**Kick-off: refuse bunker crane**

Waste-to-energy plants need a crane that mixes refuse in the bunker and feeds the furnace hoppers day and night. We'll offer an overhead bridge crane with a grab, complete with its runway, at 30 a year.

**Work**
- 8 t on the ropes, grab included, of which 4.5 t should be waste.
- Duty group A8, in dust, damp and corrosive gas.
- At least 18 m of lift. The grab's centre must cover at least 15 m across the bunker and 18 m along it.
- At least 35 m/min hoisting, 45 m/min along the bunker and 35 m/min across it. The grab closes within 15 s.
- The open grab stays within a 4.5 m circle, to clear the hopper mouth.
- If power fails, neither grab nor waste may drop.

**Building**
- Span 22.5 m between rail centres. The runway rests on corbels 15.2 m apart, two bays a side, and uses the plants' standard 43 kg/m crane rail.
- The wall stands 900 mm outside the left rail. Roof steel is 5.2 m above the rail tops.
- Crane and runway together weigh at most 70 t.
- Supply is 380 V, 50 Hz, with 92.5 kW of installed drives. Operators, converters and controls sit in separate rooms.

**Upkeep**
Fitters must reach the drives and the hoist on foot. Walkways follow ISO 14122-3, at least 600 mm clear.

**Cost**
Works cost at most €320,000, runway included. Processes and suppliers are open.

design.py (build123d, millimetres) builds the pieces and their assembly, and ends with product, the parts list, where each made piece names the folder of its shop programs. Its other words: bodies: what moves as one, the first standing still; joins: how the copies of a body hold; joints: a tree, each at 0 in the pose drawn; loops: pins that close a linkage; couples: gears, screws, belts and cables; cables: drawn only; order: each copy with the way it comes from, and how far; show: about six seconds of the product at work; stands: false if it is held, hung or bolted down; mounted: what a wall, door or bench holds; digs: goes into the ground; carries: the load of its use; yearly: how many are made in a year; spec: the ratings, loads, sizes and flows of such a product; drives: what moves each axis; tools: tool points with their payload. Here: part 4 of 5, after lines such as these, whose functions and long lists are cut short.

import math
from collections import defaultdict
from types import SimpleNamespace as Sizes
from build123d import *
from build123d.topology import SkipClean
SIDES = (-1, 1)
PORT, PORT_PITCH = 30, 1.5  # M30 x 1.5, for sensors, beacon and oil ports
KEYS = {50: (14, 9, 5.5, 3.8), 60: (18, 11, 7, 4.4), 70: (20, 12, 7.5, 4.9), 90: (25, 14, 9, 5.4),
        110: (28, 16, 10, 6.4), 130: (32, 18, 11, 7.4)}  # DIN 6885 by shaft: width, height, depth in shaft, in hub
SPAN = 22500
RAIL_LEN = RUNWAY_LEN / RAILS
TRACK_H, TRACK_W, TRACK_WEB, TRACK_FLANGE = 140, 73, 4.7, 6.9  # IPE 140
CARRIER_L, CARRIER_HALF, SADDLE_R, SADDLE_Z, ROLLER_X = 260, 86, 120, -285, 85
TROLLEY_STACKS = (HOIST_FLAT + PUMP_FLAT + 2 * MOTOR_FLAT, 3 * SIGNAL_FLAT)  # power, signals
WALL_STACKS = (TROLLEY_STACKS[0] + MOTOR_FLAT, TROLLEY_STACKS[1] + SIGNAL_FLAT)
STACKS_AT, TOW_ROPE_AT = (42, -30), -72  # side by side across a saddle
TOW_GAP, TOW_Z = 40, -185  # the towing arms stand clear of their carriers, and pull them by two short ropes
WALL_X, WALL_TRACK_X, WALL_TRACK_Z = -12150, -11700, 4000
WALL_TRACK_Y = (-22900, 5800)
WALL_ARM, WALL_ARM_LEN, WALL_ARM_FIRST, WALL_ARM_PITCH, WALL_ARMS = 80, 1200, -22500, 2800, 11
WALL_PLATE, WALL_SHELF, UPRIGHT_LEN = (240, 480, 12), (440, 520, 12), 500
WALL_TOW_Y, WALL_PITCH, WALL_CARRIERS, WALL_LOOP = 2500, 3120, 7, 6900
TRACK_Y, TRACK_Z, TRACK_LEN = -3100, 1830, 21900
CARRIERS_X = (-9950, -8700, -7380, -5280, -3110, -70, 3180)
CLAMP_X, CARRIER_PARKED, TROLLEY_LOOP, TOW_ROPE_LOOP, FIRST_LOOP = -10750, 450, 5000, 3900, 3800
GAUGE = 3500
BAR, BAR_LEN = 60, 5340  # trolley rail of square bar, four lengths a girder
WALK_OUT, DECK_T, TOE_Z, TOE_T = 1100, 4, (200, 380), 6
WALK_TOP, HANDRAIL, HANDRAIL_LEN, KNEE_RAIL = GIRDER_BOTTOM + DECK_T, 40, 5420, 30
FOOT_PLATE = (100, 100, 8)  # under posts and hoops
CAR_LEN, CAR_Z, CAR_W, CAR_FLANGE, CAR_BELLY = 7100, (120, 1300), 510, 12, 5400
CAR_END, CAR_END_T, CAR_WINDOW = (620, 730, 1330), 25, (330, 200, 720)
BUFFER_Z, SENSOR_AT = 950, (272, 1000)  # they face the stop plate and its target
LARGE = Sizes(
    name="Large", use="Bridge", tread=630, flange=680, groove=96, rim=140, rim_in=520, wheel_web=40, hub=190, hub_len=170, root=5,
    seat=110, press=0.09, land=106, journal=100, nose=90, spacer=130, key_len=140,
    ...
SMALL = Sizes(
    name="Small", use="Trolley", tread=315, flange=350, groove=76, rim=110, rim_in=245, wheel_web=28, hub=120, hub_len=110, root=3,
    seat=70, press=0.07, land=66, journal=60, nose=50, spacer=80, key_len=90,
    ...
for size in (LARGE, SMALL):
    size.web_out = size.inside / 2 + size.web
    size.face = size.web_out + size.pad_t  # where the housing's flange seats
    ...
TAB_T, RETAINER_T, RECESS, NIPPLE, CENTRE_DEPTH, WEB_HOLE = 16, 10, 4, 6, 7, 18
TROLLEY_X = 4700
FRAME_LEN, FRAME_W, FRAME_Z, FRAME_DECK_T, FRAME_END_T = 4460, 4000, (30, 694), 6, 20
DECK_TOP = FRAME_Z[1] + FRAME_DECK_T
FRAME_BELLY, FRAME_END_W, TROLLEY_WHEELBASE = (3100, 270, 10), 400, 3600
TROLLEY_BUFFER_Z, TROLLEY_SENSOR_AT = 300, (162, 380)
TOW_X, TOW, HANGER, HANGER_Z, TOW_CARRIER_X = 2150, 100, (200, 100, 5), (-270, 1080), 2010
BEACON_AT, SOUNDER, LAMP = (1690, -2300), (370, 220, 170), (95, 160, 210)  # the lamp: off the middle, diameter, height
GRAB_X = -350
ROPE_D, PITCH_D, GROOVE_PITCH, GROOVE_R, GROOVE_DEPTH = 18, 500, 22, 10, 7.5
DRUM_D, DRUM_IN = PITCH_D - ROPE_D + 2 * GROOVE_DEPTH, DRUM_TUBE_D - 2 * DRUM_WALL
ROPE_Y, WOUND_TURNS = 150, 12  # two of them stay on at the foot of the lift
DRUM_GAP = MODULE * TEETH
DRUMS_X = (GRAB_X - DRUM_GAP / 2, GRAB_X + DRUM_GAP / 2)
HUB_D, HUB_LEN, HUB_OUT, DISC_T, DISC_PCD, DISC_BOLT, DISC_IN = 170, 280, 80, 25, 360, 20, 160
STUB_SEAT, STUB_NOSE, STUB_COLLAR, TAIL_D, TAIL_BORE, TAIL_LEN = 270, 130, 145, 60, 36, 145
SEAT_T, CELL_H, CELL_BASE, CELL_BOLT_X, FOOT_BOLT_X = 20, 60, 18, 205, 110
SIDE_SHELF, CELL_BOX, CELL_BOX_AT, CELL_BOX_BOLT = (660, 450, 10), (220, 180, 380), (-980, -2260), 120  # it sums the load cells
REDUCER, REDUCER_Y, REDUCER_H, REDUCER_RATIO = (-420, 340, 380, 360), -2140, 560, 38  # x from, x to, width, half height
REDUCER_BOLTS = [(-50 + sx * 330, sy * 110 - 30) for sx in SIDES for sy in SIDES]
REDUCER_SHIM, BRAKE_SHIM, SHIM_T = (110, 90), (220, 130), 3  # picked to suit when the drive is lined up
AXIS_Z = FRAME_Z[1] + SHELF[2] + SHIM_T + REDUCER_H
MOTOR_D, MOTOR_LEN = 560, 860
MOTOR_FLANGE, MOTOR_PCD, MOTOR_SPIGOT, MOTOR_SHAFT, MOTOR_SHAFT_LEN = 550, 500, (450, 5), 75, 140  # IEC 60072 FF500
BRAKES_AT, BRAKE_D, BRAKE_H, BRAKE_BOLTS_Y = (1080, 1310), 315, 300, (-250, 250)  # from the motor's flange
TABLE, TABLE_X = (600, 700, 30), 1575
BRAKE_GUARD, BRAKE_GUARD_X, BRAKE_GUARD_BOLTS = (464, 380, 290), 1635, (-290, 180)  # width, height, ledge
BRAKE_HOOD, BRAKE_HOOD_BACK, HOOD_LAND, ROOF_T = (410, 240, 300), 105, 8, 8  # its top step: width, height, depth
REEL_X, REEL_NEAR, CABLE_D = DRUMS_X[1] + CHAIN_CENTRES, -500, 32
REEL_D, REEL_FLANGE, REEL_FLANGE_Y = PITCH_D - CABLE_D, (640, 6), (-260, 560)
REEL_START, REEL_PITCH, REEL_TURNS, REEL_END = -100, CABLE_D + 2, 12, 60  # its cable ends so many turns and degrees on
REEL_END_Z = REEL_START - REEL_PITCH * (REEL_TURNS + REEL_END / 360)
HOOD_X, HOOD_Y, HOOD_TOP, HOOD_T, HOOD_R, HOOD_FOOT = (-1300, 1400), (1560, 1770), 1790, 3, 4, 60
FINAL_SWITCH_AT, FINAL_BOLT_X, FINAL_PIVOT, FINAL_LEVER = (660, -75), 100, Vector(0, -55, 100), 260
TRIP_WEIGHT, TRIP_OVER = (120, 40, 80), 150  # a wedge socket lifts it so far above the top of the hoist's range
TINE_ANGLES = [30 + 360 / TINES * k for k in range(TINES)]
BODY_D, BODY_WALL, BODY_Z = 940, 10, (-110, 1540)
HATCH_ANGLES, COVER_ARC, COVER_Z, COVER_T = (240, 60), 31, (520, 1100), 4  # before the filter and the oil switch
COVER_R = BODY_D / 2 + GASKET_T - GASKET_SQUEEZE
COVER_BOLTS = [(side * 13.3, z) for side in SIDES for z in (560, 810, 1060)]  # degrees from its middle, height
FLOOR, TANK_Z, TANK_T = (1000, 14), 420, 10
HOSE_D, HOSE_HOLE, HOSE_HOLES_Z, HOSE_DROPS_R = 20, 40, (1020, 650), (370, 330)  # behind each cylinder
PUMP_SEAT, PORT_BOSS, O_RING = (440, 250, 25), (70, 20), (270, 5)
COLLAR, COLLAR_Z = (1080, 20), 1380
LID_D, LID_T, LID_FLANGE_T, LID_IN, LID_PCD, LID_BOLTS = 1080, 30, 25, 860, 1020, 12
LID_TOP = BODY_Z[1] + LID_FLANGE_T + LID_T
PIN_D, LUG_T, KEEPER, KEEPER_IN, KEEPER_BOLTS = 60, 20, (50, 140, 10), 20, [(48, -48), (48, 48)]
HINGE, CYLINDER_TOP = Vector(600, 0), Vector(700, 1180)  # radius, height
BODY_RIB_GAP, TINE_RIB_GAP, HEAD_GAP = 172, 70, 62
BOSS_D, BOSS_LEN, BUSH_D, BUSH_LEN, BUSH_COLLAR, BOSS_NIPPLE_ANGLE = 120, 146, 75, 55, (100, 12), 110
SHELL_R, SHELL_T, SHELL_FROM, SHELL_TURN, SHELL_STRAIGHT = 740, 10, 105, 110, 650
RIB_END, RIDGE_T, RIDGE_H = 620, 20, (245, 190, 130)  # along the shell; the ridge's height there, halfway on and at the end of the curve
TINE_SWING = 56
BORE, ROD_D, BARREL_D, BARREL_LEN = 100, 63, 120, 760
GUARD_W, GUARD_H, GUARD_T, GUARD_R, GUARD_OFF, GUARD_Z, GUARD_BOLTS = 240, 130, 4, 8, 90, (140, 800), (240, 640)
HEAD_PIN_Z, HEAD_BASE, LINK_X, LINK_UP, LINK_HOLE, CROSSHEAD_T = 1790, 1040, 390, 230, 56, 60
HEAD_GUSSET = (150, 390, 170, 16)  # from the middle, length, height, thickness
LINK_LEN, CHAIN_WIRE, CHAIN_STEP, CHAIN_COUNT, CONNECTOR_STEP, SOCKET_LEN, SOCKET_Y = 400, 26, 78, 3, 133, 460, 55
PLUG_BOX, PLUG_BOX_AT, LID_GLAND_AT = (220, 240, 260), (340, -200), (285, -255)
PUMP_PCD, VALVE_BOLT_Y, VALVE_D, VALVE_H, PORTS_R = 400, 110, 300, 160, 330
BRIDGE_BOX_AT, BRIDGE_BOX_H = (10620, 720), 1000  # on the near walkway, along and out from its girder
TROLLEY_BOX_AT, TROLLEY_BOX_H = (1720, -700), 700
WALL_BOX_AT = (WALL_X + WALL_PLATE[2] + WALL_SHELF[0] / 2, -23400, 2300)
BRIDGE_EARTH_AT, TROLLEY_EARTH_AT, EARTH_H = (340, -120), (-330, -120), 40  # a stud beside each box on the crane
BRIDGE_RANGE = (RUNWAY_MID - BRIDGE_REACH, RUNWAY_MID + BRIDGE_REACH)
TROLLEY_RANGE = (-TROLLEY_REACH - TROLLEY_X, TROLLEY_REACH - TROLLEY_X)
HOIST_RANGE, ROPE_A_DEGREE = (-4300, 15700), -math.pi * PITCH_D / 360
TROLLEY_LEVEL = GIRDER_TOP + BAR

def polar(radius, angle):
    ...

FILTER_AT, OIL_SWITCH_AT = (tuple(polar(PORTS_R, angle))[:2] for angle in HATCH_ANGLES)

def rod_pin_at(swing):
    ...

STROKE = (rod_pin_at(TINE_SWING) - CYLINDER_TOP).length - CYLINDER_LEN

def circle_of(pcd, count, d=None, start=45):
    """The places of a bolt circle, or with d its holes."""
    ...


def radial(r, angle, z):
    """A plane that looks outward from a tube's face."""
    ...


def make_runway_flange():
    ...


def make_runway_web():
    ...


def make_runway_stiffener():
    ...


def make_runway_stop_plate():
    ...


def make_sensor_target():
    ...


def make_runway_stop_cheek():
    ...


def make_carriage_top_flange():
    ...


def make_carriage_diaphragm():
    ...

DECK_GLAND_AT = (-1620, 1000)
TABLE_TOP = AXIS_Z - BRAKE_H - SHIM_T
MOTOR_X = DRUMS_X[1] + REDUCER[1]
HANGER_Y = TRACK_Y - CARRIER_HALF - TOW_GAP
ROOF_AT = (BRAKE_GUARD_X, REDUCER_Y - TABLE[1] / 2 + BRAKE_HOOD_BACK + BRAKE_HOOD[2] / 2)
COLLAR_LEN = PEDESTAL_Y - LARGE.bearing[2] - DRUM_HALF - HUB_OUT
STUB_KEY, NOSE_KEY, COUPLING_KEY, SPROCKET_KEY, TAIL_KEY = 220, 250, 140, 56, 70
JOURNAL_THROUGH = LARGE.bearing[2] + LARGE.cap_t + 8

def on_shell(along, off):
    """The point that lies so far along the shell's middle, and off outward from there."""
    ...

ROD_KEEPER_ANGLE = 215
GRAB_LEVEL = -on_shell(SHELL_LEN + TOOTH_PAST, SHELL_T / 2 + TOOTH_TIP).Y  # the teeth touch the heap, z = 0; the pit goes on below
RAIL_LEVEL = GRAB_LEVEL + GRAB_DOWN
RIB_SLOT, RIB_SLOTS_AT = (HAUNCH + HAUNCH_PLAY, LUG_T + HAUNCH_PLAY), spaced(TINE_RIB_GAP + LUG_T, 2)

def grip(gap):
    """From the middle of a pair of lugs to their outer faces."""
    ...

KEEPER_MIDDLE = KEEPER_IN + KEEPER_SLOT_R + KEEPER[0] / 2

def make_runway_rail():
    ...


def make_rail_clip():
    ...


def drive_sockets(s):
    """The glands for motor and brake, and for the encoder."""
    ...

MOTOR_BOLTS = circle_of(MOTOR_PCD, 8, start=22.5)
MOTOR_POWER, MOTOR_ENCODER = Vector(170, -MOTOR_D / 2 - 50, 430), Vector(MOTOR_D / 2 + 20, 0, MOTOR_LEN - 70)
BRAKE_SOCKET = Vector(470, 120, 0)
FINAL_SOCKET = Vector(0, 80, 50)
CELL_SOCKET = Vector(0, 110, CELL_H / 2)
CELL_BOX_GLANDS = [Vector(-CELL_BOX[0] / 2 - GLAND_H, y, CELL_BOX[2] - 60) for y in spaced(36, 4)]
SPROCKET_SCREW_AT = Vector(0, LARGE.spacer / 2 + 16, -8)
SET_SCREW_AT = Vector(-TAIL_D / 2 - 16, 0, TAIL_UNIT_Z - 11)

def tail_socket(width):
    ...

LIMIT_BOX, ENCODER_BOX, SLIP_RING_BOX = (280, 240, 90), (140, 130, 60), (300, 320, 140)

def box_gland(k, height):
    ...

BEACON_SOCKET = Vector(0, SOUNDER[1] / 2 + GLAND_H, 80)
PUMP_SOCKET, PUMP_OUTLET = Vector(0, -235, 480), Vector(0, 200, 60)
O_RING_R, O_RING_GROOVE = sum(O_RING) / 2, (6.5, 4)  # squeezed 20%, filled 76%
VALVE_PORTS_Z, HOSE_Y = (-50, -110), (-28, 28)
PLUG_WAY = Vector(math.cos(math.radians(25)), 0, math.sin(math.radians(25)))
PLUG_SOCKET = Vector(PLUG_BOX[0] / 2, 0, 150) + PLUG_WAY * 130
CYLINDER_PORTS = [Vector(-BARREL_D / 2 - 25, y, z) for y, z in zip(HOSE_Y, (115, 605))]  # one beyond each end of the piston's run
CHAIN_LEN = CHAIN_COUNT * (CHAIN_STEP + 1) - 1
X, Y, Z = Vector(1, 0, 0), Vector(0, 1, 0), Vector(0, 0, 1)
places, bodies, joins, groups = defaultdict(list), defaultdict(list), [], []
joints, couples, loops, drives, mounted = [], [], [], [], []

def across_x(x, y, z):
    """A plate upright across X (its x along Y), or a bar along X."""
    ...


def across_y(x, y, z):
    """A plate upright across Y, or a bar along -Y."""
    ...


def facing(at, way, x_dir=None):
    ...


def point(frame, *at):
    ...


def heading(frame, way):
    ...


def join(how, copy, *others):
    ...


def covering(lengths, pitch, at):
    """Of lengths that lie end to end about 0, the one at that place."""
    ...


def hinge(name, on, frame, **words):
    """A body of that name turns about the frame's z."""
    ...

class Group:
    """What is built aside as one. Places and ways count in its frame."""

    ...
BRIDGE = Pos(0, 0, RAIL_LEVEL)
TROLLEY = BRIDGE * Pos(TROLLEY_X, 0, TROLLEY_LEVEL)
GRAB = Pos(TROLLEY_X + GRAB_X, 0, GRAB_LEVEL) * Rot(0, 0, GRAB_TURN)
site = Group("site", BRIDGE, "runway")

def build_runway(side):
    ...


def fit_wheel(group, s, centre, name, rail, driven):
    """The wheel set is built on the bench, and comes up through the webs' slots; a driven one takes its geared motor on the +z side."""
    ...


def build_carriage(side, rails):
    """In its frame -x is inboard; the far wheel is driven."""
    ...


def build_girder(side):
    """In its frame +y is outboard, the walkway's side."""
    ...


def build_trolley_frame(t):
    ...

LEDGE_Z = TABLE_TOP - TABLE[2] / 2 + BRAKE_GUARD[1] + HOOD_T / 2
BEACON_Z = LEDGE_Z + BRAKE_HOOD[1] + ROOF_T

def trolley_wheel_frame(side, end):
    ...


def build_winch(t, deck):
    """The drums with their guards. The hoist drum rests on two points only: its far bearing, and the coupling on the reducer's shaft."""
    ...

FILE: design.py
def build_hoist(t, deck):
    switch = Pos(*FINAL_SWITCH_AT, DECK_TOP)
    t.unit(switch, Z, 200, ("Final switch", None), ("Final switch lever", None))
    t.bolts_and_nuts(switch * Pos(0, 0, 6), [(way * FINAL_BOLT_X, 0) for way in SIDES], 6 + FRAME_DECK_T)
    hoist = build_winch(t, deck)
    hub, stub_copy, sole = across_y(DRUMS_X[1], REDUCER_Y, AXIS_Z), hoist.right.stubs[1], Pos(DRUMS_X[1], REDUCER_Y, AXIS_Z - REDUCER_H)
    t.put("Reducer key", hub, X, 40, "hoist drum", press=[stub_copy])
    t.put("Reducer shim", [sole * Pos(*spot, -SHIM_T / 2) for spot in REDUCER_BOLTS], Z, 50)
    _, output, pinion, _ = t.unit(hub, -Y, 600, ("Reducer case", None), ("Reducer output", "hoist drum"), ("Reducer input", "hoist rotor"),
                                  ("Reducer oil unit", None))
    join("press", output, stub_copy)
    t.bolts(24, 70, sole * Pos(0, 0, 40), REDUCER_BOLTS)
    flange = hoist.flange = across_x(MOTOR_X, REDUCER_Y, AXIS_Z)
    bench = Group("hoist motor", t.frame * flange, "trolley")  # the brake drums are pressed on with the anvil on the shaft's other end
    motor = hoist.motor = bench.unit(Pos(), Z, 100, ("Hoist stator", None), ("Hoist rotor", "hoist rotor"))
    for along in BRAKES_AT:
        _, wheel_copy = bench.unit(Pos(0, 0, along), Z, BRAKES_AT[1] + 190 - along, ("Hoist brake", None), ("Brake drum", "hoist rotor"))
        join("press", wheel_copy, motor[1])
    feet = [[Pos(MOTOR_X + along, REDUCER_Y + y, TABLE_TOP) for y in BRAKE_BOLTS_Y] for along in BRAKES_AT]
    t.put("Brake shim", [foot * Pos(0, 0, SHIM_T / 2) for pair in feet for foot in pair], Z, 50)
    t.take(bench, X, MOTOR_SHAFT_LEN + 10, [Z * 1500])
    join("press", motor[1], pinion)
    for y, z in MOTOR_BOLTS:
        t.bolts(16, 45, flange * Pos(0, 0, 22), [(y, z)], [Y * (math.copysign(MOTOR_D / 2 + 40, y) - y), Z * 1200])
    for pair in feet:
        t.slide_on("Bolt M16x50", [foot * Pos(0, 0, SHIM_T + 20) for foot in pair], 55, then=[X * (BRAKES_AT[1] - BRAKES_AT[0]) / 2, Z * 1500])
    edge = across_x(BRAKE_GUARD_X, REDUCER_Y - TABLE[1] / 2, TABLE_TOP - TABLE[2] / 2)
    guard = Group("brake guard", t.frame * edge, "trolley")
    sheet = guard.put("Brake guard", Pos(), Y, 100)
    for way in SIDES:
        guard.put("Brake guard rib", Pos(0, 0, way * (BRAKE_GUARD[0] + HOOD_T) / 2), way * Z, 100, weld=[sheet])
    ledge = edge.inverse() * Pos(*ROOF_AT, LEDGE_Z)
    hood = guard.slide_on("Brake hood", ledge * Pos(0, -BRAKE_HOOD[2] / 2, BRAKE_HOOD[1] / 2), 100, weld=[sheet])
    guard.slide_on("Beacon plate", ledge * Pos(0, 0, BRAKE_HOOD[1] + ROOF_T / 2), 100, weld=[hood])
    t.take(guard, -Y, 600)
    t.slide_on("Bolt M12x25", [edge * facing((-HOOD_T, 0, x), -X) for x in BRAKE_GUARD_BOLTS], 35)
    hinge("hoist rotor", "trolley", t.frame * flange)
    couples.append({"follows": "hoist rotor", "drive": "hoist drum", "ratio": REDUCER_RATIO, "between": [pinion, output], "unit": True})
    return hoist


def build_trolley(girders):
    t = Group("trolley", TROLLEY, "trolley")
    deck = build_trolley_frame(t)
    motors = []
    for side in SIDES:
        for end in SIDES:
            face, y = end * (FRAME_LEN / 2 + FRAME_END_T), side * GAUGE / 2
            t.slide_on("Trolley buffer", facing((face, y, TROLLEY_BUFFER_Z), end * X), 50)
            if side < 0:
                t.slide_on("Limit sensor", facing((face, y + TROLLEY_SENSOR_AT[0], TROLLEY_SENSOR_AT[1]), end * X), 80)
            rail = covering(girders[side].rails, BAR_LEN, TROLLEY_X + end * TROLLEY_WHEELBASE / 2)
            name = f"trolley wheel {'near' if side < 0 else 'far'} {'left' if end < 0 else 'right'}"
            if motor := fit_wheel(t, SMALL, trolley_wheel_frame(side, end), name, rail, end < 0):
                motors.append(motor)
    hoist = build_hoist(t, deck)
    t.box("Trolley junction box", Pos(*TROLLEY_BOX_AT, DECK_TOP) * Rot(0, 0, 180), FRAME_DECK_T, deck, TROLLEY_EARTH_AT)  # the leads drop behind it
    summing = Pos(*CELL_BOX_AT, FRAME_Z[1] + SIDE_SHELF[2])
    t.put("Summing box", summing, -Y, 400)
    t.bolts_and_nuts(summing * Pos(0, 0, 6), [(0, way * CELL_BOX_BOLT) for way in SIDES], 6 + SIDE_SHELF[2])
    t.put("Warning beacon", Pos(*BEACON_AT, BEACON_Z), Z, 100)
    site.take(t, Z, 2000)
    return Sizes(motors=motors, hoist=hoist)


def hang_festoon(name, on, frame, clamp_at, carriers_at, drive, beam, way_out):
    """frame: z along the track. The last carrier is towed, and the others are really pulled out and pushed back one by one;
    here each takes a fixed share of the travel, so that all close up at the clamp"""
    track_group = Group(name, frame, on)
    track_group.steps = site.steps
    track_group.put("Festoon clamp", Pos(0, 0, clamp_at), -Z, 700, clamp=[beam])
    stations = [(on, clamp_at)]
    travel = {"bridge": BRIDGE_RANGE, "trolley": TROLLEY_RANGE}[drive]
    for k, at in enumerate(carriers_at, 1):
        body = f"{name} carrier {k}"
        track_group.put("Festoon carrier", Pos(0, 0, at), Z, way_out - at, body)
        ratio = 1 if k == len(carriers_at) else (at - clamp_at - k * CARRIER_PARKED) / -travel[0]
        joints.append({"name": body, "type": "slide", "on": on, "moves": body, "at": point(frame, 0, 0, at), "axis": heading(frame, Z), "range": [ratio * end for end in travel]})
        couples.append({"follows": body, "drive": drive, "ratio": ratio, "cable": True})
        stations.append((body, at))
    return stations


WALL_BOX = Pos(*WALL_BOX_AT) * Rot(0, 0, 90)


def build_wall_track():
    arms = []
    for k in range(WALL_ARMS):
        y, z = WALL_ARM_FIRST + k * WALL_ARM_PITCH, WALL_TRACK_Z + (TRACK_H + WALL_ARM) / 2
        mounted.append(site.put("Wall plate", across_x(WALL_X + WALL_PLATE[2] / 2, y, z - 100), X, 100))
        arms.append(site.put("Wall arm", across_x(WALL_X + WALL_PLATE[2], y, z), X, 300, weld=[mounted[-1]]))
        if k == 7:
            site.put("Wall upright", Pos(WALL_TRACK_X + 150, y, z + WALL_ARM / 2), Z, 300, weld=[arms[-1]])
    x, y, z = WALL_BOX_AT
    mounted.append(site.put("Wall plate", across_x(WALL_X + WALL_PLATE[2] / 2, y, z - 170), X, 100))
    site.put("Wall shelf", Pos(x, y, z - WALL_SHELF[2] / 2), X, 300, weld=mounted[-1:])
    site.box("Wall junction box", WALL_BOX, WALL_SHELF[2])
    return site.put("Wall festoon track", across_y(WALL_TRACK_X, sum(WALL_TRACK_Y) / 2, WALL_TRACK_Z), -X, 300, weld=arms)


def pin_up(group, piece, frame, gap, keeper_angle, body):
    """A pin along the frame's z through a pair of lugs, with its keeper plate."""
    turned_to = frame * Rot(0, 0, keeper_angle)
    group.slide_on(piece, turned_to, 2 * grip(gap) + 20, body)
    face = turned_to * Pos(0, 0, grip(gap))
    back, off = Vector(heading(face, X)), Vector(heading(face, Z))
    group.put("Keeper", face * Pos(KEEPER_MIDDLE, 0, KEEPER[2] / 2), back, 15, body, [off * 80, back * -800] if piece == "Rod pin" else [])
    group.slide_on("Bolt M12x25", [face * Pos(x, y, KEEPER[2]) for x, y in KEEPER_BOLTS], 35, body)


def build_tine(grab, k, angle):
    """The tine, its cylinder and the guard; the cylinder's rod closes a loop on the tine."""
    plane = Rot(0, 0, angle) * across_y(0, 0, 0)
    name, barrel, rod = f"tine {k}", f"barrel {k}", f"rod {k}"
    tine = Group(name, GRAB * plane * Pos(HINGE), name)
    shell = tine.put("Tine shell", Pos(), Y, 100)
    out = on_shell(RIB_END, 1) - on_shell(RIB_END, 0)
    ridge = tine.put("Tine ridge", Pos(), X, 300, weld=[shell])
    tooth = tine.put("Tine tooth", Pos(), polar(1, SHELL_FROM - SHELL_TURN), 300, weld=[shell, ridge])
    end = facing(on_shell(RIB_END, RIDGE_H[0] / 2 + SHELL_T / 4), Z.cross(out), out)
    bulkhead = tine.put("Tine bulkhead", end * Pos(0, 0, LUG_T / 2), out, 300, weld=[ridge])
    ribs = [tine.put("Tine rib", Pos(0, 0, z), Y, 600, weld=[shell, bulkhead]) for z in RIB_SLOTS_AT]
    for way, hand, rib in zip(SIDES, ("Left", "Right"), ribs):
        tine.put(f"{hand} tine back", Pos(), way * Z, 600, weld=[shell, ridge, rib])
    boss = tine.put("Hinge boss", Pos(), Z, 200, weld=ribs)
    for way in SIDES:
        tine.slide_on("Hinge bush", Rot(90 - 90 * way, 0, 0) * Pos(0, 0, BOSS_LEN / 2), 80, press=[boss])
    tine.slide_on("Grease nipple", Location(radial(BOSS_D / 2, BOSS_NIPPLE_ANGLE, 0)), 60)
    grab.take(tine, polar(1, angle), 600)
    pin_up(grab, "Hinge pin", plane * Pos(HINGE), BODY_RIB_GAP, 180, "grab")
    along = (rod_pin_at(0) - CYLINDER_TOP).normalized()
    axis = plane * facing(CYLINDER_TOP, along, along.rotate(Axis.Z, 90))
    cylinder = grab.unit(axis, heading(axis, X), 700, ("Cylinder barrel", barrel), ("Cylinder rod", rod))
    pin_up(grab, "Hinge pin", plane * Pos(CYLINDER_TOP), BODY_RIB_GAP, 180, "grab")
    pin_up(grab, "Rod pin", plane * Pos(rod_pin_at(0)), TINE_RIB_GAP, ROD_KEEPER_ANGLE, name)
    grab.put("Cylinder guard", axis * Pos(0, 0, sum(GUARD_Z) / 2), heading(axis, X), 300, barrel)
    grab.slide_on("Bolt M12x25", [axis * facing((GUARD_OFF + GUARD_T, 0, z), X) for z in GUARD_BOLTS], 35, barrel)
    hinge(name, "grab", GRAB * plane * Pos(HINGE) * Rot(180, 0, 0), range=[0, TINE_SWING])
    hinge(barrel, "grab", GRAB * plane * Pos(CYLINDER_TOP))
    joints.append({"name": f"cylinder {k}", "type": "slide", "on": barrel, "moves": rod, "at": point(GRAB * axis, 0, 0, BARREL_LEN), "axis": heading(GRAB * axis, Z), "range": [0, STROKE]})
    loops.append({"between": [rod, name], "at": point(GRAB * plane, rod_pin_at(0)), "axis": heading(GRAB * plane, Z)})
    drives.append({"joint": f"cylinder {k}", "by": cylinder, "rated": 141000, "peak": 157000, "speed": 30, "brake": True})  # 18 MPa, relief at 20; its load-holding valve is the brake
    return GRAB * axis


ROPE_LEAN = math.degrees(math.atan((DRUM_GAP / 2 + PITCH_D / 2 - LINK_X) / (RAIL_LEVEL + TROLLEY_LEVEL + AXIS_Z - GRAB_LEVEL - HEAD_PIN_Z - LINK_UP)))


def build_grab():
    grab = Group("grab", GRAB, "grab")
    body = grab.put("Grab housing", Pos(), Z, 100)
    base = Group("grab floor", GRAB, "grab")
    floor = base.put("Grab floor", Pos(0, 0, BODY_Z[0] - FLOOR[1] / 2), Z, 100, weld=[body])
    base.put("Port boss", Pos(0, 0, BODY_Z[0] + PORT_BOSS[1] / 2), Z, 100, weld=[floor])
    grab.take(base, -Z, 200)
    tank, top = Pos(0, 0, TANK_Z + TANK_T), Group("tank top", GRAB, "grab")
    deck = top.put("Tank deck", tank * Pos(0, 0, -TANK_T / 2), Z, 100, weld=[body])
    top.put("Pump seat", tank * Pos(0, 0, PUMP_SEAT[2] / 2), Z, 100, weld=[deck])
    top.put("Port boss", [tank * Pos(*at, PORT_BOSS[1] / 2) for at in (FILTER_AT, OIL_SWITCH_AT)], Z, 100, weld=[deck])
    grab.take(top, Z, 1300)
    ribs = [grab.put(f"{hand} body rib", Rot(0, 0, angle) * across_y(0, way * (BODY_RIB_GAP + LUG_T) / 2, 0), polar(1, angle), 400, weld=[body, floor])
            for angle in TINE_ANGLES for way, hand in zip(SIDES, ("Left", "Right"))]
    grab.put("Grab collar", Pos(0, 0, COLLAR_Z + COLLAR[1] / 2), Z, 300, weld=[body, *ribs])
    grab.put("Lid flange", Pos(0, 0, BODY_Z[1] + LID_FLANGE_T / 2), Z, 200, weld=[body])
    grab.slide_on("Drain plug", facing((0, 0, BODY_Z[0]), -Z), 50)
    seat = tank * Pos(0, 0, PUMP_SEAT[2])
    grab.put("Pump O-ring", seat * Pos(0, 0, O_RING_GROOVE[1] / 2), Z, 1200)
    grab.unit(seat, Z, 1700, ("Pump motor", None), ("Pump", None))
    grab.bolts(16, 40, seat * Pos(0, 0, 20), circle_of(PUMP_PCD, 4))
    grab.put("Oil filter", tank * Pos(*FILTER_AT, PORT_BOSS[1]), Z, 1500)
    grab.put("Oil switch", tank * Pos(*OIL_SWITCH_AT, PORT_BOSS[1]), Z, 1500)
    for angle in HATCH_ANGLES:
        for piece in ("Hatch gasket", "Hatch cover"):
            grab.put(piece, Rot(0, 0, angle + COVER_ARC / 2), polar(1, angle), 400)
        for off in sorted({off for off, _ in COVER_BOLTS}):
            grab.slide_on("Bolt M8x16", [Location(radial(COVER_R + COVER_T, angle + off, z)) for at, z in COVER_BOLTS if at == off], 20)
    for angle in TINE_ANGLES:
        grab.slide_on("Hose grommet", [Location(radial(BODY_D / 2, angle, z)) for z in HOSE_HOLES_Z], 30)
    head = Group("grab head", GRAB, "grab")
    lid = head.put("Grab lid", Pos(0, 0, LID_TOP - LID_T / 2), Z, 100)
    for way in SIDES:
        cheek = head.put("Head lug", across_y(0, way * (HEAD_GAP + LUG_T) / 2, HEAD_PIN_Z), Z, 200, weld=[lid])
        gussets = [Rot(0, 0, 90 - 90 * way) * across_x(side * HEAD_GUSSET[0], HEAD_GAP / 2 + LUG_T, LID_TOP) for side in SIDES]
        head.put("Head gusset", gussets, Z, 300, weld=[lid, cheek])
    head.put("Plug box", Pos(*PLUG_BOX_AT, LID_TOP), Z, 200, weld=[lid])
    head.put("Valve block", Pos(0, 0, LID_TOP - LID_T), -Z, 200)
    head.bolts(16, 55, Pos(0, 0, LID_TOP), [(0, way * VALVE_BOLT_Y) for way in SIDES])
    grab.take(head, Z, 400)
    grab.bolts(20, 55, Pos(0, 0, LID_TOP), circle_of(LID_PCD, LID_BOLTS, start=15))
    barrels = [build_tine(grab, k, angle) for k, angle in enumerate(TINE_ANGLES, 1)]
    pivot = across_y(0, 0, HEAD_PIN_Z)
    crosshead = grab.put("Crosshead", pivot, Z, 300, "crosshead")
    pin_up(grab, "Head pin", pivot, HEAD_GAP, -90, "grab")
    sockets = {}
    for way in SIDES:  # links, chains and sockets swing freely in each other; under load they stand taut, so they count with the crosshead
        leg = pivot * Pos(way * LINK_X, LINK_UP) * Rot(0, 0, -way * ROPE_LEAN)
        link = grab.lay("Rope link", leg, "opened", "crosshead", linked=[crosshead])
        lower, upper = leg * Pos(0, LINK_LEN), leg * Pos(0, LINK_LEN + CONNECTOR_STEP + CHAIN_LEN)
        chain = grab.put("Lifting chain", lower * Pos(0, CONNECTOR_STEP), Z, 100, "crosshead")
        grab.lay("Connecting link", lower, "opened", "crosshead", linked=[link, chain])
        socket = grab.put("Wedge socket", upper * Pos(0, CONNECTOR_STEP), Z, 100, "crosshead")
        grab.lay("Connecting link", upper, "opened", "crosshead", linked=[chain, socket])
        sockets[way] = GRAB * upper * Pos(0, CONNECTOR_STEP + SOCKET_LEN)
    site.take(grab, -Z, 1000)
    # The ropes keep the crosshead level; its range is what the links clear, and it has no stops of its own
    joints.append({"name": "rock", "type": "hinge", "on": "crosshead", "moves": "grab", "at": point(GRAB * pivot, 0, 0, 0), "axis": heading(GRAB * pivot, Z), "range": [-10, 10], "holds_by": "load"})
    return Sizes(barrels=barrels, sockets=sockets)


joints += [
    # Both lie on their rails by their weight, and are guided by the wheels' flanges: 26 of float on the runway, 16 on the bridge.
    {"name": "bridge", "type": "slide", "on": "runway", "moves": "bridge", "at": point(BRIDGE, 0, 0, 0), "axis": [0, 1, 0], "range": BRIDGE_RANGE, "lifts_off": True},
    {"name": "trolley", "type": "slide", "on": "bridge", "moves": "trolley", "at": point(TROLLEY, 0, 0, 0), "axis": [1, 0, 0], "range": TROLLEY_RANGE, "lifts_off": True},
    {"name": "hoist", "type": "cord", "on": "trolley", "moves": "crosshead", "at": point(TROLLEY, DRUMS_X[1] + PITCH_D / 2, ROPE_Y, AXIS_Z), "axis": [0, 0, -1], "range": HOIST_RANGE}]
runway_rails = {side: build_runway(side) for side in SIDES}
carriages = {side: build_carriage(side, runway_rails[side]) for side in SIDES}
girders = {side: build_girder(side) for side in SIDES}
trolley = build_trolley(girders)
wall_track = build_wall_track()
WALL_LINE, TROLLEY_LINE = BRIDGE * facing((WALL_TRACK_X, 0, WALL_TRACK_Z), Y, -X), BRIDGE * across_x(0, TRACK_Y, TRACK_Z)
wall_carriers = [WALL_TOW_Y - k * WALL_PITCH for k in range(WALL_CARRIERS + 1, 0, -1)]
wall_stations = hang_festoon("wall", "runway", WALL_LINE, wall_carriers[0], [*wall_carriers[1:], WALL_TOW_Y], "bridge", wall_track, WALL_TRACK_Y[1] + CARRIER_L)
trolley_stations = hang_festoon("trolley", "bridge", TROLLEY_LINE, CLAMP_X, [*CARRIERS_X, TROLLEY_X + TOW_CARRIER_X], "trolley",
                                girders[-1].track, TRACK_LEN / 2 + CARRIER_L)
grab = build_grab()


def rope_ends(way, side):
    """Where a rope leaves its drum, and where it enters its socket."""
    return Vector(point(TROLLEY, GRAB_X + way * (DRUM_GAP + PITCH_D) / 2, side * ROPE_Y, AXIS_Z)), Vector(point(grab.sockets[way], 0, 0, -side * SOCKET_Y))


def hang_trip_weight():
    top, end = rope_ends(1, -1)
    at = facing(end + (top - end) * (TRIP_OVER - HOIST_RANGE[0]) / (top - end).Z, top - end, Y.cross(top - end))
    site.put("Trip weight", BRIDGE.inverse() * at, -Z, 100, "trip weight")
    hinge("trip weight", "trolley", at * Pos(0, 0, TRIP_WEIGHT[2] / 2), slack=True)
    return at


trip_weight = hang_trip_weight()

# Two motors drive each travel axis; one is named, and the forces are those of both at the rails
drives += [
    {"joint": "bridge", "by": carriages[1].motor, "rated": 8600, "peak": 17000, "speed": 833, "brake": True},
    {"joint": "trolley", "by": trolley.motors[0][0], "rated": 3700, "peak": 7400, "speed": 733, "brake": True},
    {"joint": "hoist drum", "by": trolley.hoist.motor, "rated": 21500, "peak": 43000, "speed": 155, "brake": True}]

# ======== Ropes, hoses and cables
# Supply: 3 x 380 V 50 Hz, 200 A, and 24 V DC, 6 A, from the electrical room, whose converters, PLC and main contactor are left out.
# There a 250 A breaker guards the feed, and each branch has its own breaker or fuse; every motor has a thermal protector.
# An earth core runs in every power cable. It ends on the earth studs of bridge and trolley, and in the grab's welded plug box;
# the runway and the wall track are earthed by the building's steel.
# Each festoon carries flat cables from box to box in two stacks, power and screened signals; a stack is drawn as one cable
#   hoist motor 63 kW, 125 A (250 A peak): 75 kW converter, 3 x 50 mm2; its encoder goes to that converter
#   hoist brakes, thrusters of 0.33 kW: brake contactor, 4 x 1.5 mm2 each
#   bridge motors 2 x 4 kW, 9 A each, and their brakes: 11 kW converter and its brake relay, 7 x 2.5 mm2 each; encoders to the PLC
#   trolley motors 2 x 1.5 kW, 4 A each, and their brakes: 4 kW converter and its brake relay, 7 x 1.5 mm2 each; encoders to the PLC
#   pump motor 18.5 kW, 36 A: contactor, slip rings, reeled cable 4 x 10 + 8 x 1.5 mm2; its small cores serve valves and oil switch, 24 V
#   drum encoder, hoist limit switch, four limit sensors: PLC inputs, 24 V; warning beacon: PLC output, 24 V
#   load cells: through their summing box to an overload relay of their own, which also gives the weight to the PLC
# Hard-wired in series with the main contactor's coil, past the PLC: the final switch that the grab trips, the hoist motor's overspeed switch,
# the overload relay, and the stop buttons on the console and the three boxes. The contactor cuts all drives, and every brake falls shut.

cables = []


def route(body, frame, corners, radius):
    """Waypoints along straight runs with round corners."""
    corners = [Vector(*c) if isinstance(c, tuple) else c for c in corners]
    ways = [(b - a).normalized() for a, b in zip(corners, corners[1:])]
    spots = [(corners[0], ways[0])]
    for corner, before, after in zip(corners[1:], ways, ways[1:]):
        back = radius * math.tan(math.radians(before.get_angle(after) / 2))
        spots += [(corner - before * back, before), (corner + after * back, after)]
    return [[body, point(frame, at), heading(frame, way)] for at, way in spots + [(corners[-1], ways[-1])]]


def cable(d, through, finish="black rubber"):
    cables.append({"d": d, "finish": finish, "through": through})


def lead(d, body, frame, *corners):
    cable(d, route(body, frame, corners, 3.3 * d))


def local(frame, other, at):
    """A point of the other frame, counted in this one."""
    return Vector(point(frame.inverse() * other, at))


def festoon(frame, stations, d, length, across=0, first=None):
    """Loops of that length from saddle to saddle."""
    r, through = SADDLE_R + d / 2 + 1, []
    for (body, a), (other, b) in zip(stations, stations[1:]):
        gap = b - a - 2 * r
        sag = math.sqrt(((length if through else first or length) / 2) ** 2 - (0.55 * gap) ** 2) - r
        steep = math.degrees(math.atan(4.5 * sag / gap))
        rim, down = polar(r, 90 - steep), polar(1, -steep)
        through += [[body, point(frame, across, SADDLE_Z + r, a), heading(frame, Z)],
                    [body, point(frame, across, SADDLE_Z + rim.Y, a + rim.X), heading(frame, (0, down.Y, down.X))],
                    [other, point(frame, across, SADDLE_Z - sag, (a + b) / 2), heading(frame, Z)],
                    [other, point(frame, across, SADDLE_Z + rim.Y, b - rim.X), heading(frame, (0, -down.Y, down.X))]]
    return through


def tow(frame, stations, puller, *ropes):
    """Each rope is (its place on the arm, on the carrier), counted from the last carrier; one pulls out, one back."""
    carrier, at = stations[-1]
    for start, end in ropes:
        a, b = Vector(-CARRIER_HALF - TOW_GAP, TOW_Z, at + start), Vector(-CARRIER_HALF, TOW_Z, at + end)
        cable(8, [[puller, point(frame, a), heading(frame, b - a)], [carrier, point(frame, b), heading(frame, b - a)]], "zinc steel")


def earth(body, frame, gland_at, stud_at):
    stud_top, high = stud_at + Z * (FOOT_PLATE[2] + EARTH_H), gland_at.Z + 90
    cable(12, route(body, frame, [gland_at, (gland_at.X, gland_at.Y, high), (stud_at.X, stud_at.Y, high), stud_top], 40), "#8fb030 plastic")


def winding(body, frame, start, pitch, turns):
    """One layer on a drum, from where it leaves at angle 0 toward its fixed end."""
    rise = pitch / (math.pi * PITCH_D)
    return [[body, point(frame, polar(PITCH_D / 2, a) + Z * (start + pitch * a / 360)), heading(frame, polar(1, a + 90) + Z * rise)]
            for a in range(0, round(360 * turns) + 1, 60)]


def wire_festoons(glands):
    """The stack of power cables, then that of the signals."""
    roof = CAR_Z[1] + CAR_FLANGE
    for n, (d, across) in enumerate(zip(WALL_STACKS, STACKS_AT)):
        wall, g, saddle = Vector(point(WALL_BOX, box_gland(4 - 3 * n, TROLLEY_BOX_H))), glands[6 + n], WALL_TRACK_Z + SADDLE_Z + SADDLE_R + d / 2 + 1
        x, y, lane, low, high = WALL_TRACK_X - across, WALL_TOW_Y + 360 + across, across - SPAN / 2, roof + d / 2 + 2, roof + 390 - across
        feed = route("runway", BRIDGE, [wall, (wall.X, wall.Y, saddle), (x, wall.Y + 380, saddle), (x, wall_carriers[0], saddle)], 3 * d)
        drop = [(x, WALL_TOW_Y, saddle), (x, y, saddle), (x, y, roof + 450), (lane, y, roof + 450), (lane, WALL_TOW_Y - 400, low), (lane, g.Y + 700, low),
                (lane, g.Y, high), (g.X, g.Y, high), g]
        cable(d, feed[:-1] + festoon(WALL_LINE, wall_stations, d, WALL_LOOP, across) + route("bridge", BRIDGE, drop, 3 * d))
    tow(WALL_LINE, wall_stations, "bridge", (25, 115), (-25, -115))
    for n, (d, across) in enumerate(zip(TROLLEY_STACKS, STACKS_AT)):
        g, y, back, saddle = glands[2 + 3 * n], TRACK_Y + across, CLAMP_X - 250, TRACK_Z + SADDLE_Z + SADDLE_R + d / 2 + 1
        rise = [g, (g.X, g.Y, saddle - 170 * n), (back, g.Y, saddle - 170 * n), (back, y, saddle), (CLAMP_X, y, saddle)]
        g, z = Vector(*TROLLEY_BOX_AT, DECK_TOP) + box_gland(5 - 3 * n, TROLLEY_BOX_H), saddle - TROLLEY_LEVEL
        x, lane, low = TOW_X + 265, TOW_X - 170 + across, across - 740
        hollow = (TOW_X - 30 - 45 * n, HANGER_Y - HANGER[1] / 2)  # they rise inside the hanger; their cleats and edge guards are left out
        onward = [(TOW_CARRIER_X, y, z), (x, y, z), (x, y, low), (*hollow, low), (*hollow, 1260), (lane, HANGER_Y + 330, 1260),
                  (lane, HANGER_Y + 700, 1000), (lane, g.Y - 300, 1000), (lane, g.Y - 300, g.Z + 200), (g.X, g.Y, g.Z + 200), g]
        loops_of_cable = festoon(TROLLEY_LINE, trolley_stations, d, TROLLEY_LOOP, across, FIRST_LOOP)
        cable(d, route("bridge", BRIDGE, rise, 3 * d)[:-1] + loops_of_cable + route("trolley", TROLLEY, onward, 3 * d))
    arm = TOW_X - TOW_CARRIER_X
    tow(TROLLEY_LINE, trolley_stations, "trolley", (arm + 90, 120), (arm - 90, 120))
    cable(8, festoon(TROLLEY_LINE, trolley_stations, 8, TOW_ROPE_LOOP, TOW_ROPE_AT, FIRST_LOOP - 1100), "#e08a70 plastic")  # the tow rope takes the pull off the cables


def wire_bridge():
    foot = Vector(-BRIDGE_BOX_AT[0], -GAUGE / 2 - BRIDGE_BOX_AT[1], WALK_TOP)
    glands = [foot + box_gland(k, BRIDGE_BOX_H) for k in range(9)]
    roof, left = CAR_Z[1] + CAR_FLANGE, -SPAN / 2

    def leaving(g, z, x):
        return [g, (g.X, g.Y, z), (x, g.Y, z)]

    wire_festoons(glands)
    earth("bridge", BRIDGE, glands[8], foot + Vector(BRIDGE_EARTH_AT).rotate(Axis.Z, 90))
    for n, (side, which, d) in enumerate(((1, 1, 10), (1, 0, 18), (-1, 1, 10), (-1, 0, 18))):
        socket, lane, z = local(BRIDGE, carriages[side].seat, drive_sockets(LARGE)[which]), left + 190 - 24 * n, roof + d / 2 + 1
        g = glands[3 + n // 2] + Y * (30 * which - 15)
        start = leaving(g, 1420 + 20 * n, lane) + [(lane, g.Y + 500, z)]
        if side < 0:
            end = [(lane, socket.Y, z), (socket.X, socket.Y, z), socket]
        else:  # over the far walkway's toe board, and along its posts' outside on cleats that are left out
            y, over = GAUGE / 2 + WALK_OUT - 15 - 20 * which, left + 650 + 60 * which
            end = [(lane, y, z), (left + 340, y, z), (left + 340, y, 460), (over, y, 460), (over, y + 125, 460), (socket.X, y + 125, 460),
                   (socket.X, y + 125, 1050), (socket.X, socket.Y, 1050), socket]
        lead(d, "bridge", BRIDGE, *start, *end)
    for g, end in zip(glands[1::-1], SIDES):
        x, y, z, lane = left + SENSOR_AT[0], end * (CAR_LEN / 2 + CAR_END_T - 60), SENSOR_AT[1], left + 232
        start = leaving(g, 1380, x) if end < 0 else leaving(g, 1350, lane) + [(lane, g.Y + 300, roof + 4), (lane, y - 400, roof + 4), (x, y - 300, roof + 40)]
        lead(6, "bridge", BRIDGE, *start, (x, y - end * 150, 1380), (x, y - end * 150, z), (x, y, z))


def wire_trolley():
    glands = [Vector(*TROLLEY_BOX_AT, DECK_TOP) + box_gland(k, TROLLEY_BOX_H) for k in range(9)]
    hoist, lanes, filled = trolley.hoist, [], [-30] * len(glands)

    def from_box(k, d, *corners):
        """From its own hole in a gland, over the box's back, down to the deck and along a lane to the first corner's x."""
        lanes.append(d + 2)
        filled[k] += d + 2
        g, y, z, x = glands[k] + X * (filled[k] - d / 2), -1130 - sum(lanes) + d / 2, DECK_TOP + d / 2 + 1, corners[0][0]
        top = g.Z + 4 * d + 40
        lead(d, "trolley", TROLLEY, g, (g.X, g.Y, top), (g.X, y, top), (g.X, y, z), (x, y, z), *corners)

    power, encoder = (local(TROLLEY, TROLLEY * hoist.flange, p) for p in (MOTOR_POWER, MOTOR_ENCODER))
    from_box(0, 36, (power.X, -1700, power.Z), power)
    from_box(3, 10, (encoder.X, -1600, DECK_TOP + 6), (encoder.X, -1600, encoder.Z), encoder)
    for along in BRAKES_AT:
        socket = local(TROLLEY, TROLLEY * hoist.flange, BRAKE_SOCKET + Z * along)
        from_box(3, 12, (socket.X - 230, -1560, DECK_TOP + 7), (socket.X, -1560, socket.Z), socket)
    socket = Vector(*FINAL_SWITCH_AT, DECK_TOP) + FINAL_SOCKET
    from_box(3, 10, (socket.X + 230, socket.Y + 120, DECK_TOP + 6), socket + Y * 120, socket)
    for unit, (width, _, _), d in (("Slip ring", SLIP_RING_BOX, 24), ("Hoist limit switch", LIMIT_BOX, 12), ("Drum encoder", ENCODER_BOX, 10)):
        socket = local(TROLLEY, TROLLEY * hoist.riders[unit], tail_socket(width))
        z, aside = DECK_TOP + d / 2 + 1, HOOD_X[0] - 200
        detour = [(socket.X, socket.Y, z)] if unit == "Slip ring" else [(aside, socket.Y, z), (aside, socket.Y, z + 200), (socket.X, socket.Y, z + 200)]
        from_box(6, d, *detour, socket)
    for n, (at, cell) in enumerate(zip(CELL_BOX_GLANDS[::-1], [*hoist.cells, None])):
        g, aside, z = Vector(*CELL_BOX_AT, FRAME_Z[1] + SIDE_SHELF[2]) + at, HOOD_X[0] - 130 - 12 * n, DECK_TOP + 5
        drop = [g, g - X * 120, (aside, 60 - FRAME_W / 2, z)]
        if cell is None:
            from_box(4, 8, *drop[::-1])
        else:
            socket = cell.position + CELL_SOCKET
            back = socket.Y + 35 + 12 * n
            lead(8, "trolley", TROLLEY, *drop, (aside, back, z), (socket.X, back, socket.Z), socket)
    hole_x, hole_y = DECK_GLAND_AT
    for n, ((_, seat), which, d) in enumerate((motor, which, d) for motor in trolley.motors for which, d in ((0, 14), (1, 10))):
        socket, x = local(TROLLEY, seat, drive_sockets(SMALL)[which]), hole_x - 33 + 22 * n
        from_box(1, d, (x, hole_y, DECK_TOP + d / 2 + 1), (x, hole_y, 600), (socket.X, socket.Y, 600), socket)
    for end in SIDES:
        x, y, z = end * (FRAME_LEN / 2 + FRAME_END_T - 60), -GAUGE / 2 + TROLLEY_SENSOR_AT[0], TROLLEY_SENSOR_AT[1]
        from_box(4, 6, (hole_x, hole_y + 35, DECK_TOP + 4), (hole_x, hole_y + 35, z), (hole_x, -700, z), (x - end * 100, -700, z), (x - end * 100, y, z), (x, y, z))
    earth("trolley", TROLLEY, glands[8], Vector(*TROLLEY_BOX_AT, DECK_TOP) - Vector(TROLLEY_EARTH_AT))
    g, socket = glands[7], Vector(*BEACON_AT, BEACON_Z) + BEACON_SOCKET
    lead(8, "trolley", TROLLEY, g, (g.X, g.Y, g.Z + 300), (socket.X, -1400, g.Z + 300), socket + Y * 200, socket)


def reeve():
    """Four ropes of 18 mm, two to each socket, and the grab's cable from its own drum."""
    for way, drum, body in ((-1, trolley.hoist.left, "twin drum"), (1, trolley.hoist.right, "hoist drum")):
        for side in SIDES:
            top, end = rope_ends(way, side)
            down = heading(Pos(), end - top)
            cable(ROPE_D, [["trolley", list(top), down], ["crosshead", list(end), down]], "blackened steel")
            cable(ROPE_D, winding(body, drum.frame, side * ROPE_Y, side * GROOVE_PITCH, WOUND_TURNS + 0.5), "blackened steel")
    tip = Vector(point(TROLLEY, Vector(*FINAL_SWITCH_AT, DECK_TOP) + FINAL_PIVOT - Vector(FINAL_LEVER, 0, 15)))
    rim = Vector(point(trip_weight, sum(TRIP_WEIGHT[:2]) / 4, 0, TRIP_WEIGHT[2]))
    cable(4, [[body, list(at), heading(Pos(), rim - tip)] for body, at in (("trolley", tip), ("trip weight", rim))], "zinc steel")  # the trip weight's cord
    reel, tail = trolley.hoist.reel.frame, -REEL_NEAR + HUB_OUT + COLLAR_LEN + JOURNAL_THROUGH + TAIL_LEN
    inward = [((206, 106, REEL_END_Z), (-1, 1, 0)), ((100, 150, REEL_END_Z), (-1, 0, 0)), ((-30, 90, -380), (-0.2, -0.6, 0.8)), ((0, 0, -60), Z), ((0, 0, tail), Z)]
    entry = reel * Rot(0, 0, REEL_END)
    cable(CABLE_D, winding("cable drum", reel, REEL_START, -REEL_PITCH, REEL_TURNS + REEL_END / 360)
          + [["cable drum", point(entry, at), heading(entry, way)] for at, way in inward])
    socket = Vector(*PLUG_BOX_AT, LID_TOP) + PLUG_SOCKET
    cable(CABLE_D, [["trolley", point(TROLLEY, REEL_X + PITCH_D / 2, -REEL_START, AXIS_Z), [0, 0, -1]],
                    ["grab", point(GRAB, socket + Vector(880, 200, 1500)), heading(GRAB, (-0.05, 0, -1))],
                    ["grab", point(GRAB, socket + Vector(520, 60, 330)), heading(GRAB, (-1, -0.2, -1.1))],
                    ["grab", point(GRAB, socket), heading(GRAB, -PLUG_WAY)]])

def pipe_grab():
    seat, ports, under = Z * (TANK_Z + TANK_T + PUMP_SEAT[2]), Z * (TANK_Z + TANK_T + PORT_BOSS[1]), LID_TOP - LID_T
    for k, (angle, barrel) in enumerate(zip(TINE_ANGLES, grab.barrels), 1):
        frame = GRAB * Rot(0, 0, angle)
        for y, z, r, hole, port in zip(HOSE_Y, VALVE_PORTS_Z, HOSE_DROPS_R, HOSE_HOLES_Z, CYLINDER_PORTS):
            inside = route("grab", frame, [(VALVE_D / 2 + 25, y, under + z), (r, y, under + z), (r, 0, hole), (BODY_D / 2 + 5, 0, hole)], 3.5 * HOSE_D)
            cable(HOSE_D, inside + [[f"barrel {k}", point(barrel, port), heading(barrel, X)]])
    block = under - VALVE_H
    outlet, drain, (x, y) = seat + PUMP_OUTLET, ports + Vector(*FILTER_AT, 305), LID_GLAND_AT
    lead(26, "grab", GRAB, outlet, (0, outlet.Y, block - 130), (0, 20, block - 130), (0, 20, block))  # pressure
    back = polar(100, HATCH_ANGLES[0])
    lead(26, "grab", GRAB, back + Z * block, back + Z * (block - 130), (drain.X, drain.Y, block - 130), drain)  # return
    motor, switch = seat + PUMP_SOCKET, ports + Vector(*OIL_SWITCH_AT, 60)
    lead(22, "grab", GRAB, (x - 12, y, LID_TOP), (x - 12, y, motor.Z + 150), (0, motor.Y, motor.Z + 150), motor)
    lead(10, "grab", GRAB, (x + 16, y + 12, LID_TOP), (x + 16, y + 12, block - 60), (0, -80, block - 60), (0, -80, block))
    lead(8, "grab", GRAB, (x + 10, y - 20, LID_TOP), (x + 10, y - 20, 1240), (switch.X, switch.Y, 1240), switch)


wire_bridge()
wire_trolley()
reeve()
pipe_grab()


# ======== The list of pieces

RED, YELLOW, GREEN, BLUE, PALE, DARK = (f"{colour} paint" for colour in ("#dc3a20", "#e09a14", "#5f7f7c", "#3f74b8", "#d8d6cf", "#303234"))
WALL_RED = "#8e2030 paint"
S235, S355, CRMO, IRON = "mild steel S235", "structural steel S355", "alloy steel 42CrMo4", "ductile iron"


def made(material, finish, *names):
    return {name: {"folder": name.lower().replace(" ", "_").replace("-", "_"), "material": material, "finish": finish} for name in names}


def bought(what, finish, kg, **words):
    return {"bought": what, "finish": finish, "grams": round(1000 * kg), **words}


def thread(d, pitch, start, end, male=False):
    return {"male": male, "d": d, "pitch": pitch, "from": list(start), "to": list(end)}


def stud(d, pitch, length, start=0):
    return [thread(d, pitch, (0, 0, start), (0, 0, start - length), True)]


def wheel_set_parts(s, bearing_kg, motor, motor_kg):
    number = f"222{s.journal // 5}"
    parts = {f"{s.name} bearing {ring}": bought(f"spherical roller bearing {number}", "steel", share * bearing_kg) for ring, share in (("outer", 0.3), ("inner", 0.7))}
    return parts | {
        f"{s.name} inner seal": bought(f"shaft seal {s.spacer} x {s.bearing[1]} x {s.seal_w}", "black rubber", bearing_kg / 25, material="rubber NBR"),
        f"{s.name} outer seal": bought(f"shaft seal {s.journal} x {s.outer_seal[0]} x {s.outer_seal[1]}", "black rubber", bearing_kg / 50, material="rubber NBR"),
        f"{s.use} buffer": bought(f"polyurethane buffer {s.buffer[0]} with M{s.buffer[1]} stud", "#4a2028 plastic", bearing_kg,
                                  threads=stud(s.buffer[1], {20: 2.5, 12: 1.75}[s.buffer[1]], 25)),
        f"{s.use} geared motor": bought(motor, BLUE, 0.9 * motor_kg), f"{s.use} motor output": bought(motor, "steel", 0.1 * motor_kg),
        f"{s.use} wheel key": key_part(s.seat, s.key_len), f"{s.use} drive key": key_part(s.nose, s.key_len)}


def key_part(d, length):
    width, height, _, _ = KEYS[d]
    return bought(f"parallel key DIN 6885 A {width} x {height} x {length}", "steel", width * height * length * 7.85e-6)


REDUCER_NAME = "bevel-helical reducer 38:1, 32 kN m (64 peak), on feet, hollow shaft with shrink disc, pressure-lubricated"
COUPLING_NAME = "spherical drum coupling 46 kN m, 1.5 degrees, bore 130"
FINAL_SWITCH_NAME = "weight-operated final limit switch IP65, positive opening, 24 V 10 A"
HOIST_MOTOR_NAME = "crane motor 63 kW 380 V 980 rpm IP55, flange FF500, two shaft ends, with encoder, overspeed switch and thermal protector"
BRAKE_NAME = "thruster shoe brake 315, 1000 N m, spring-applied, with its drum"
PUMP_NAME = "motor-pump unit 18.5 kW 380 V IP55 with thermal protector, power-controlled axial piston pump 63 cm3, 20 MPa"
CYLINDER_NAME = "hydraulic cylinder 100/63 x 390, 25 MPa, with bushed eyes and load-holding valve"
TAIL_UNITS = {"Hoist limit switch": ("geared cam limit switch 24 V, hollow shaft", 9), "Drum encoder": ("absolute multi-turn encoder 24 V, hollow shaft", 2),
              "Slip ring": ("slip ring unit 12 ways, 380 V 63 A, hollow shaft", 18)}

# The free edges of every weldment are broken 0.5 with a hand grinder before it is blasted and painted; they are drawn square
pieces = {
    **made(S355, GREEN, "Runway flange", "Runway web", "Runway stiffener"),
    **made(S355, WALL_RED, "Runway stop plate", "Runway stop cheek"),
    **made(S235, WALL_RED, "Sensor target", "Wall plate", "Wall shelf", "Wall arm", "Wall upright"),
    **made(S355, RED, "Girder top flange", "Girder bottom flange", "Girder end flange", "Girder web", "Girder end web", "Girder end plate",
           "Girder knee", "Trolley stop plate", "Trolley stop cheek", "Carriage web", "Carriage top flange", "Carriage bottom flange",
           "Carriage end plate", "Girder pad", "Large bearing pad", "Small bearing pad", "Large torque post", "Small torque post", "Trolley web",
           "Trolley diaphragm", "Trolley bottom flange", "Trolley end plate", "Cross beam", "Reducer shelf", "Shelf gusset", "Brake table",
           "Table leg", "Load cell seat", "Reel stool", "Large wheel rib", "Small wheel rib"),
    **made(S235, RED, "Diaphragm", "Short diaphragm", "Web stiffener", "Walkway bracket", "End bracket", "Edge bar", "Walkway deck",
           "Walkway box deck", "Foot plate", "Toe board", "Track post", "Railing post", "Handrail", "Bay handrail", "Trolley toe board", "Track arm", "Carriage diaphragm", "Step hoop",
           "Hoop rail", "Hoop gusset", "Tow mast", "Mast arm", "Trolley deck", "Trolley railing", "Knee rail", "Tow beam", "Tow hanger", "Tow brace",
           "Stanchion", "End rail", "End knee rail", "Side shelf", "Rope guard", "Rope guard bar", "Gear hood", "Inner hood cheek", "Outer hood cheek", "Gear trough",
           "Inner trough cheek", "Outer trough cheek", "End stringer", "Trolley stringer", "Ladder rung"),
    "Case boss": made(S355, RED, "Port boss")["Port boss"],
    **made("stainless steel 304", "stainless steel", "Reducer shim", "Brake shim"),
    **made(S355, "steel", "Trolley rail", "Large spacer", "Small spacer"),
    **made(CRMO, "steel", "Bridge wheel", "Trolley wheel"),
    **made(CRMO, "steel", "Bridge axle", "Bridge drive axle", "Trolley axle", "Trolley drive axle", "Drive stub", "Chain stub", "Tail stub",
           "Hinge pin", "Rod pin", "Head pin"),
    **made("steel C45", "steel", "Drum gear"),
    **made(IRON, DARK, "Large blind housing", "Large open housing", "Small blind housing", "Small open housing"),
    **made(S355, PALE, "Pedestal", "Gear pedestal", "Pedestal foot", "Rope drum shell", "Cable drum shell", "Cable drum flange", "Drum disc",
           "Left-hand drum shell", "Gear disc", "Coupling disc", "Drum hub"),
    **made(S235, PALE, "Brake guard", "Brake guard rib", "Brake hood", "Beacon plate"),
    **made(S355, YELLOW, "Grab housing", "Grab floor", "Tank deck", "Pump seat", "Port boss", "Grab collar", "Lid flange", "Grab lid",
           "Left body rib", "Right body rib", "Head lug", "Head gusset", "Crosshead", "Tine rib", "Tine shell", "Tine ridge", "Tine bulkhead",
           "Left tine back", "Right tine back", "Hinge boss"),
    **made(S235, YELLOW, "Cylinder guard", "Hatch cover", "Keeper"),
    **made("wear steel 450 HB", YELLOW, "Tine tooth"),
    **made("phosphor bronze", "bronze", "Hinge bush"),
    **made("rubber NBR", "black rubber", "Hatch gasket"),
    **{name: {"bought": "ISO4017 " + name.split()[1]} for name in places if name.startswith("Bolt")},
    "Nut M12": {"bought": "ISO7040 M12"},
    "Pump O-ring": {"bought": "ORING {}x{}".format(*O_RING)},
    "Set screw": {"bought": "ISO4026 M8x16"},
    **wheel_set_parts(LARGE, 5, "geared brake motor 4 kW 380 V 1440 rpm, gearbox 57:1, with encoder and thermal protector", 120),
    **wheel_set_parts(SMALL, 1.2, "geared brake motor 1.5 kW 380 V 1440 rpm, gearbox 32:1, with encoder and thermal protector", 42),
    "Grease nipple": bought("grease nipple DIN 71412 M6", "brass", 0.005, threads=stud(NIPPLE, 1, 6)),
    "Angled nipple": bought("grease nipple DIN 71412 C M6, 90 degrees", "brass", 0.01, threads=stud(NIPPLE, 1, 6)),
    "Runway rail": bought("crane rail 43 kg/m, for thermit welding", "blackened steel", 44.6 * RAIL_LEN / 1000),
    "Rail clip": bought("weld-on rail clip", GREEN, 1.6, material=S355),
    # each track is butt-welded from lengths of 6 m, and drawn as one
    "Wall festoon track": bought("festoon track IPE 140", WALL_RED, 12.9 * (WALL_TRACK_Y[1] - WALL_TRACK_Y[0]) / 1000, material=S235),
    "Trolley festoon track": bought("festoon track IPE 140", RED, 12.9 * TRACK_LEN / 1000, material=S235),
    "Festoon carrier": bought("festoon carrier for flat cables, saddle 160 wide, for IPE 140", PALE, 11, material=S235),
    "Festoon clamp": bought("festoon end clamp, saddle 160 wide, for IPE 140", WALL_RED, 10),
    "Limit sensor": bought("ultrasonic limit sensor M30 with lock nut, 24 V, two set points", "black plastic", 0.2, threads=stud(PORT, PORT_PITCH, 60)),
    "Wall junction box": bought("junction box IP55, 380 V 250 A, with stop button", PALE, 30),
    "Bridge junction box": bought("junction box IP55, 380 V 250 A, tall, with stop button", DARK, 45),
    "Trolley junction box": bought("junction box IP55, 380 V 250 A, with stop button", PALE, 30),
    "Summing box": bought("summing box IP66 for three load cells, with amplifier, 24 V", DARK, 7),
    "Warning beacon": bought("warning beacon with horn, 24 V 20 W", "#c03040 plastic", 5, threads=stud(PORT, PORT_PITCH, 14)),
    "Earth stud": bought("weld-on earth stud M12 with its nuts", "zinc steel", 0.15, material=S235),
    "Cable clamp": bought("weld-on clamp for 32 mm cable", "zinc steel", 0.5, material=S235),
    "Stub key": key_part(LARGE.seat, STUB_KEY),
    "Sprocket key": key_part(LARGE.spacer, SPROCKET_KEY),
    "Reducer key": key_part(STUB_NOSE, NOSE_KEY),
    "Coupling key": key_part(STUB_NOSE, COUPLING_KEY),
    "Tail key": key_part(TAIL_D, TAIL_KEY),
    "Coupling hub": bought(COUPLING_NAME, "steel", 33),
    "Coupling housing": bought(COUPLING_NAME, "steel", 38),
    "Final switch": bought(FINAL_SWITCH_NAME, PALE, 4),
    "Final switch lever": bought(FINAL_SWITCH_NAME, "zinc steel", 3.5),
    "Trip weight": bought("trip weight for 18 mm rope, with its cord", YELLOW, 6),
    "Sprocket": bought("sprocket 16B-1, 25 teeth, bored and keyed", "steel", 6, threads=[thread(8, 1.25, SPROCKET_SCREW_AT + Y * 4, SPROCKET_SCREW_AT - Y * 16)]),
    **{name: bought(f"double-lip seal with a grooved rim, for a shaft of {d:g}", "black rubber", d / 550, material="rubber NBR")
       for name, d in (("Drum seal", DRUM_D), ("Reel seal", REEL_D), ("Stub seal", LARGE.spacer))},
    "Roller chain": bought("roller chain 16B-1, 104 links", "blackened steel", 7),
    "Rope clamp": bought("grooved rope clamp plate for 18 mm rope", "zinc steel", 0.6),
    "Load cell": bought("pillow-block load cell 10 t", "steel", 22,
                        threads=[thread(16, 2, (side * FOOT_BOLT_X, side * 60, CELL_H), (side * FOOT_BOLT_X, side * 60, CELL_H - 25)) for side in SIDES]),
    **{name: bought(what, PALE, kg) for name, (what, kg) in TAIL_UNITS.items()},
    **{f"{name} rotor": bought(what, "steel", 1.5, threads=[thread(8, 1.25, SET_SCREW_AT, SET_SCREW_AT + X * 16)]) for name, (what, _) in TAIL_UNITS.items()},
    "Reducer case": bought(REDUCER_NAME, PALE, 680, threads=[thread(16, 2, (REDUCER[1], y, z), (REDUCER[1] - 28, y, z)) for y, z in MOTOR_BOLTS]),
    "Reducer output": bought(REDUCER_NAME, "#a07850 paint", 190),
    "Reducer oil unit": bought(REDUCER_NAME, PALE, 35),
    "Reducer input": bought(REDUCER_NAME, "steel", 15),
    "Hoist stator": bought(HOIST_MOTOR_NAME, BLUE, 470),
    "Hoist rotor": bought(HOIST_MOTOR_NAME, "steel", 190),
    "Hoist brake": bought(BRAKE_NAME, PALE, 75),
    "Brake drum": bought(BRAKE_NAME, "steel", 28),
    "Pump motor": bought(PUMP_NAME, BLUE, 165),
    "Pump": bought(PUMP_NAME, DARK, 45),
    "Oil filter": bought("return-line oil filter 10 um with filler, breather, dip pipe and sealing ring", DARK, 4, threads=stud(PORT, PORT_PITCH, 20)),
    "Oil switch": bought("oil level, temperature and tilt switch 24 V with sealing ring", "brass", 0.8, threads=stud(PORT, PORT_PITCH, 20)),
    "Drain plug": bought("magnetic drain plug DIN 910 M30 x 1.5 with sealing ring", "zinc steel", 0.15, threads=stud(PORT, PORT_PITCH, 18)),
    "Valve block": bought("valve block 24 V: 4/3 valve, relief valve 20 MPa, twelve ports", "steel", 70,
                          threads=[thread(16, 2, (0, side * VALVE_BOLT_Y, 0), (0, side * VALVE_BOLT_Y, -28)) for side in SIDES]),
    "Plug box": bought("steel plug box IP67 with keyed socket 380 V 63 A", YELLOW, 12, material=S235),
    "Cylinder barrel": bought(CYLINDER_NAME, YELLOW, 36, threads=[thread(12, 1.75, (GUARD_OFF, 0, z), (GUARD_OFF - 30, 0, z)) for z in GUARD_BOLTS]),
    "Cylinder rod": bought(CYLINDER_NAME, "chrome", 26),
    "Rope link": bought("forged clevis link with bolt and nut, 8 t", "#d84848 paint", 26),
    "Lifting chain": bought("lifting chain 26 mm, grade 80, three links", "blackened steel", 3.2),
    "Connecting link": bought("chain connecting link 26 mm, grade 80, EN 1677-1, in two halves", "blackened steel", 2.5),
    "Hose grommet": bought("grommet for a 20 mm hose in a 40 mm hole", "black rubber", 0.025, material="rubber NBR"),
    "Wedge socket": bought("twin wedge socket for 18 mm rope, 8 t", "blackened steel", 16),
}


def copies(name, piece):
    return [place * piece for place in places[name]]


if __name__ == "__main__":
    assembly = Compound(children=[
        *copies("Runway flange", make_runway_flange()),  # Runway flange
        *copies("Runway web", make_runway_web()),  # Runway web
        *copies("Runway stiffener", make_runway_stiffener()),  # Runway stiffener
        *copies("Runway rail", make_runway_rail()),  # Runway rail
        *copies("Rail clip", make_rail_clip()),  # Rail clip
        *copies("Runway stop cheek", make_runway_stop_cheek()),  # Runway stop cheek
        *copies("Runway stop plate", make_runway_stop_plate()),  # Runway stop plate
        *copies("Sensor target", make_sensor_target()),  # Sensor target
        *copies("Carriage top flange", make_carriage_top_flange()),  # Carriage top flange
        *copies("Carriage diaphragm", make_carriage_diaphragm()),  # Carriage diaphragm
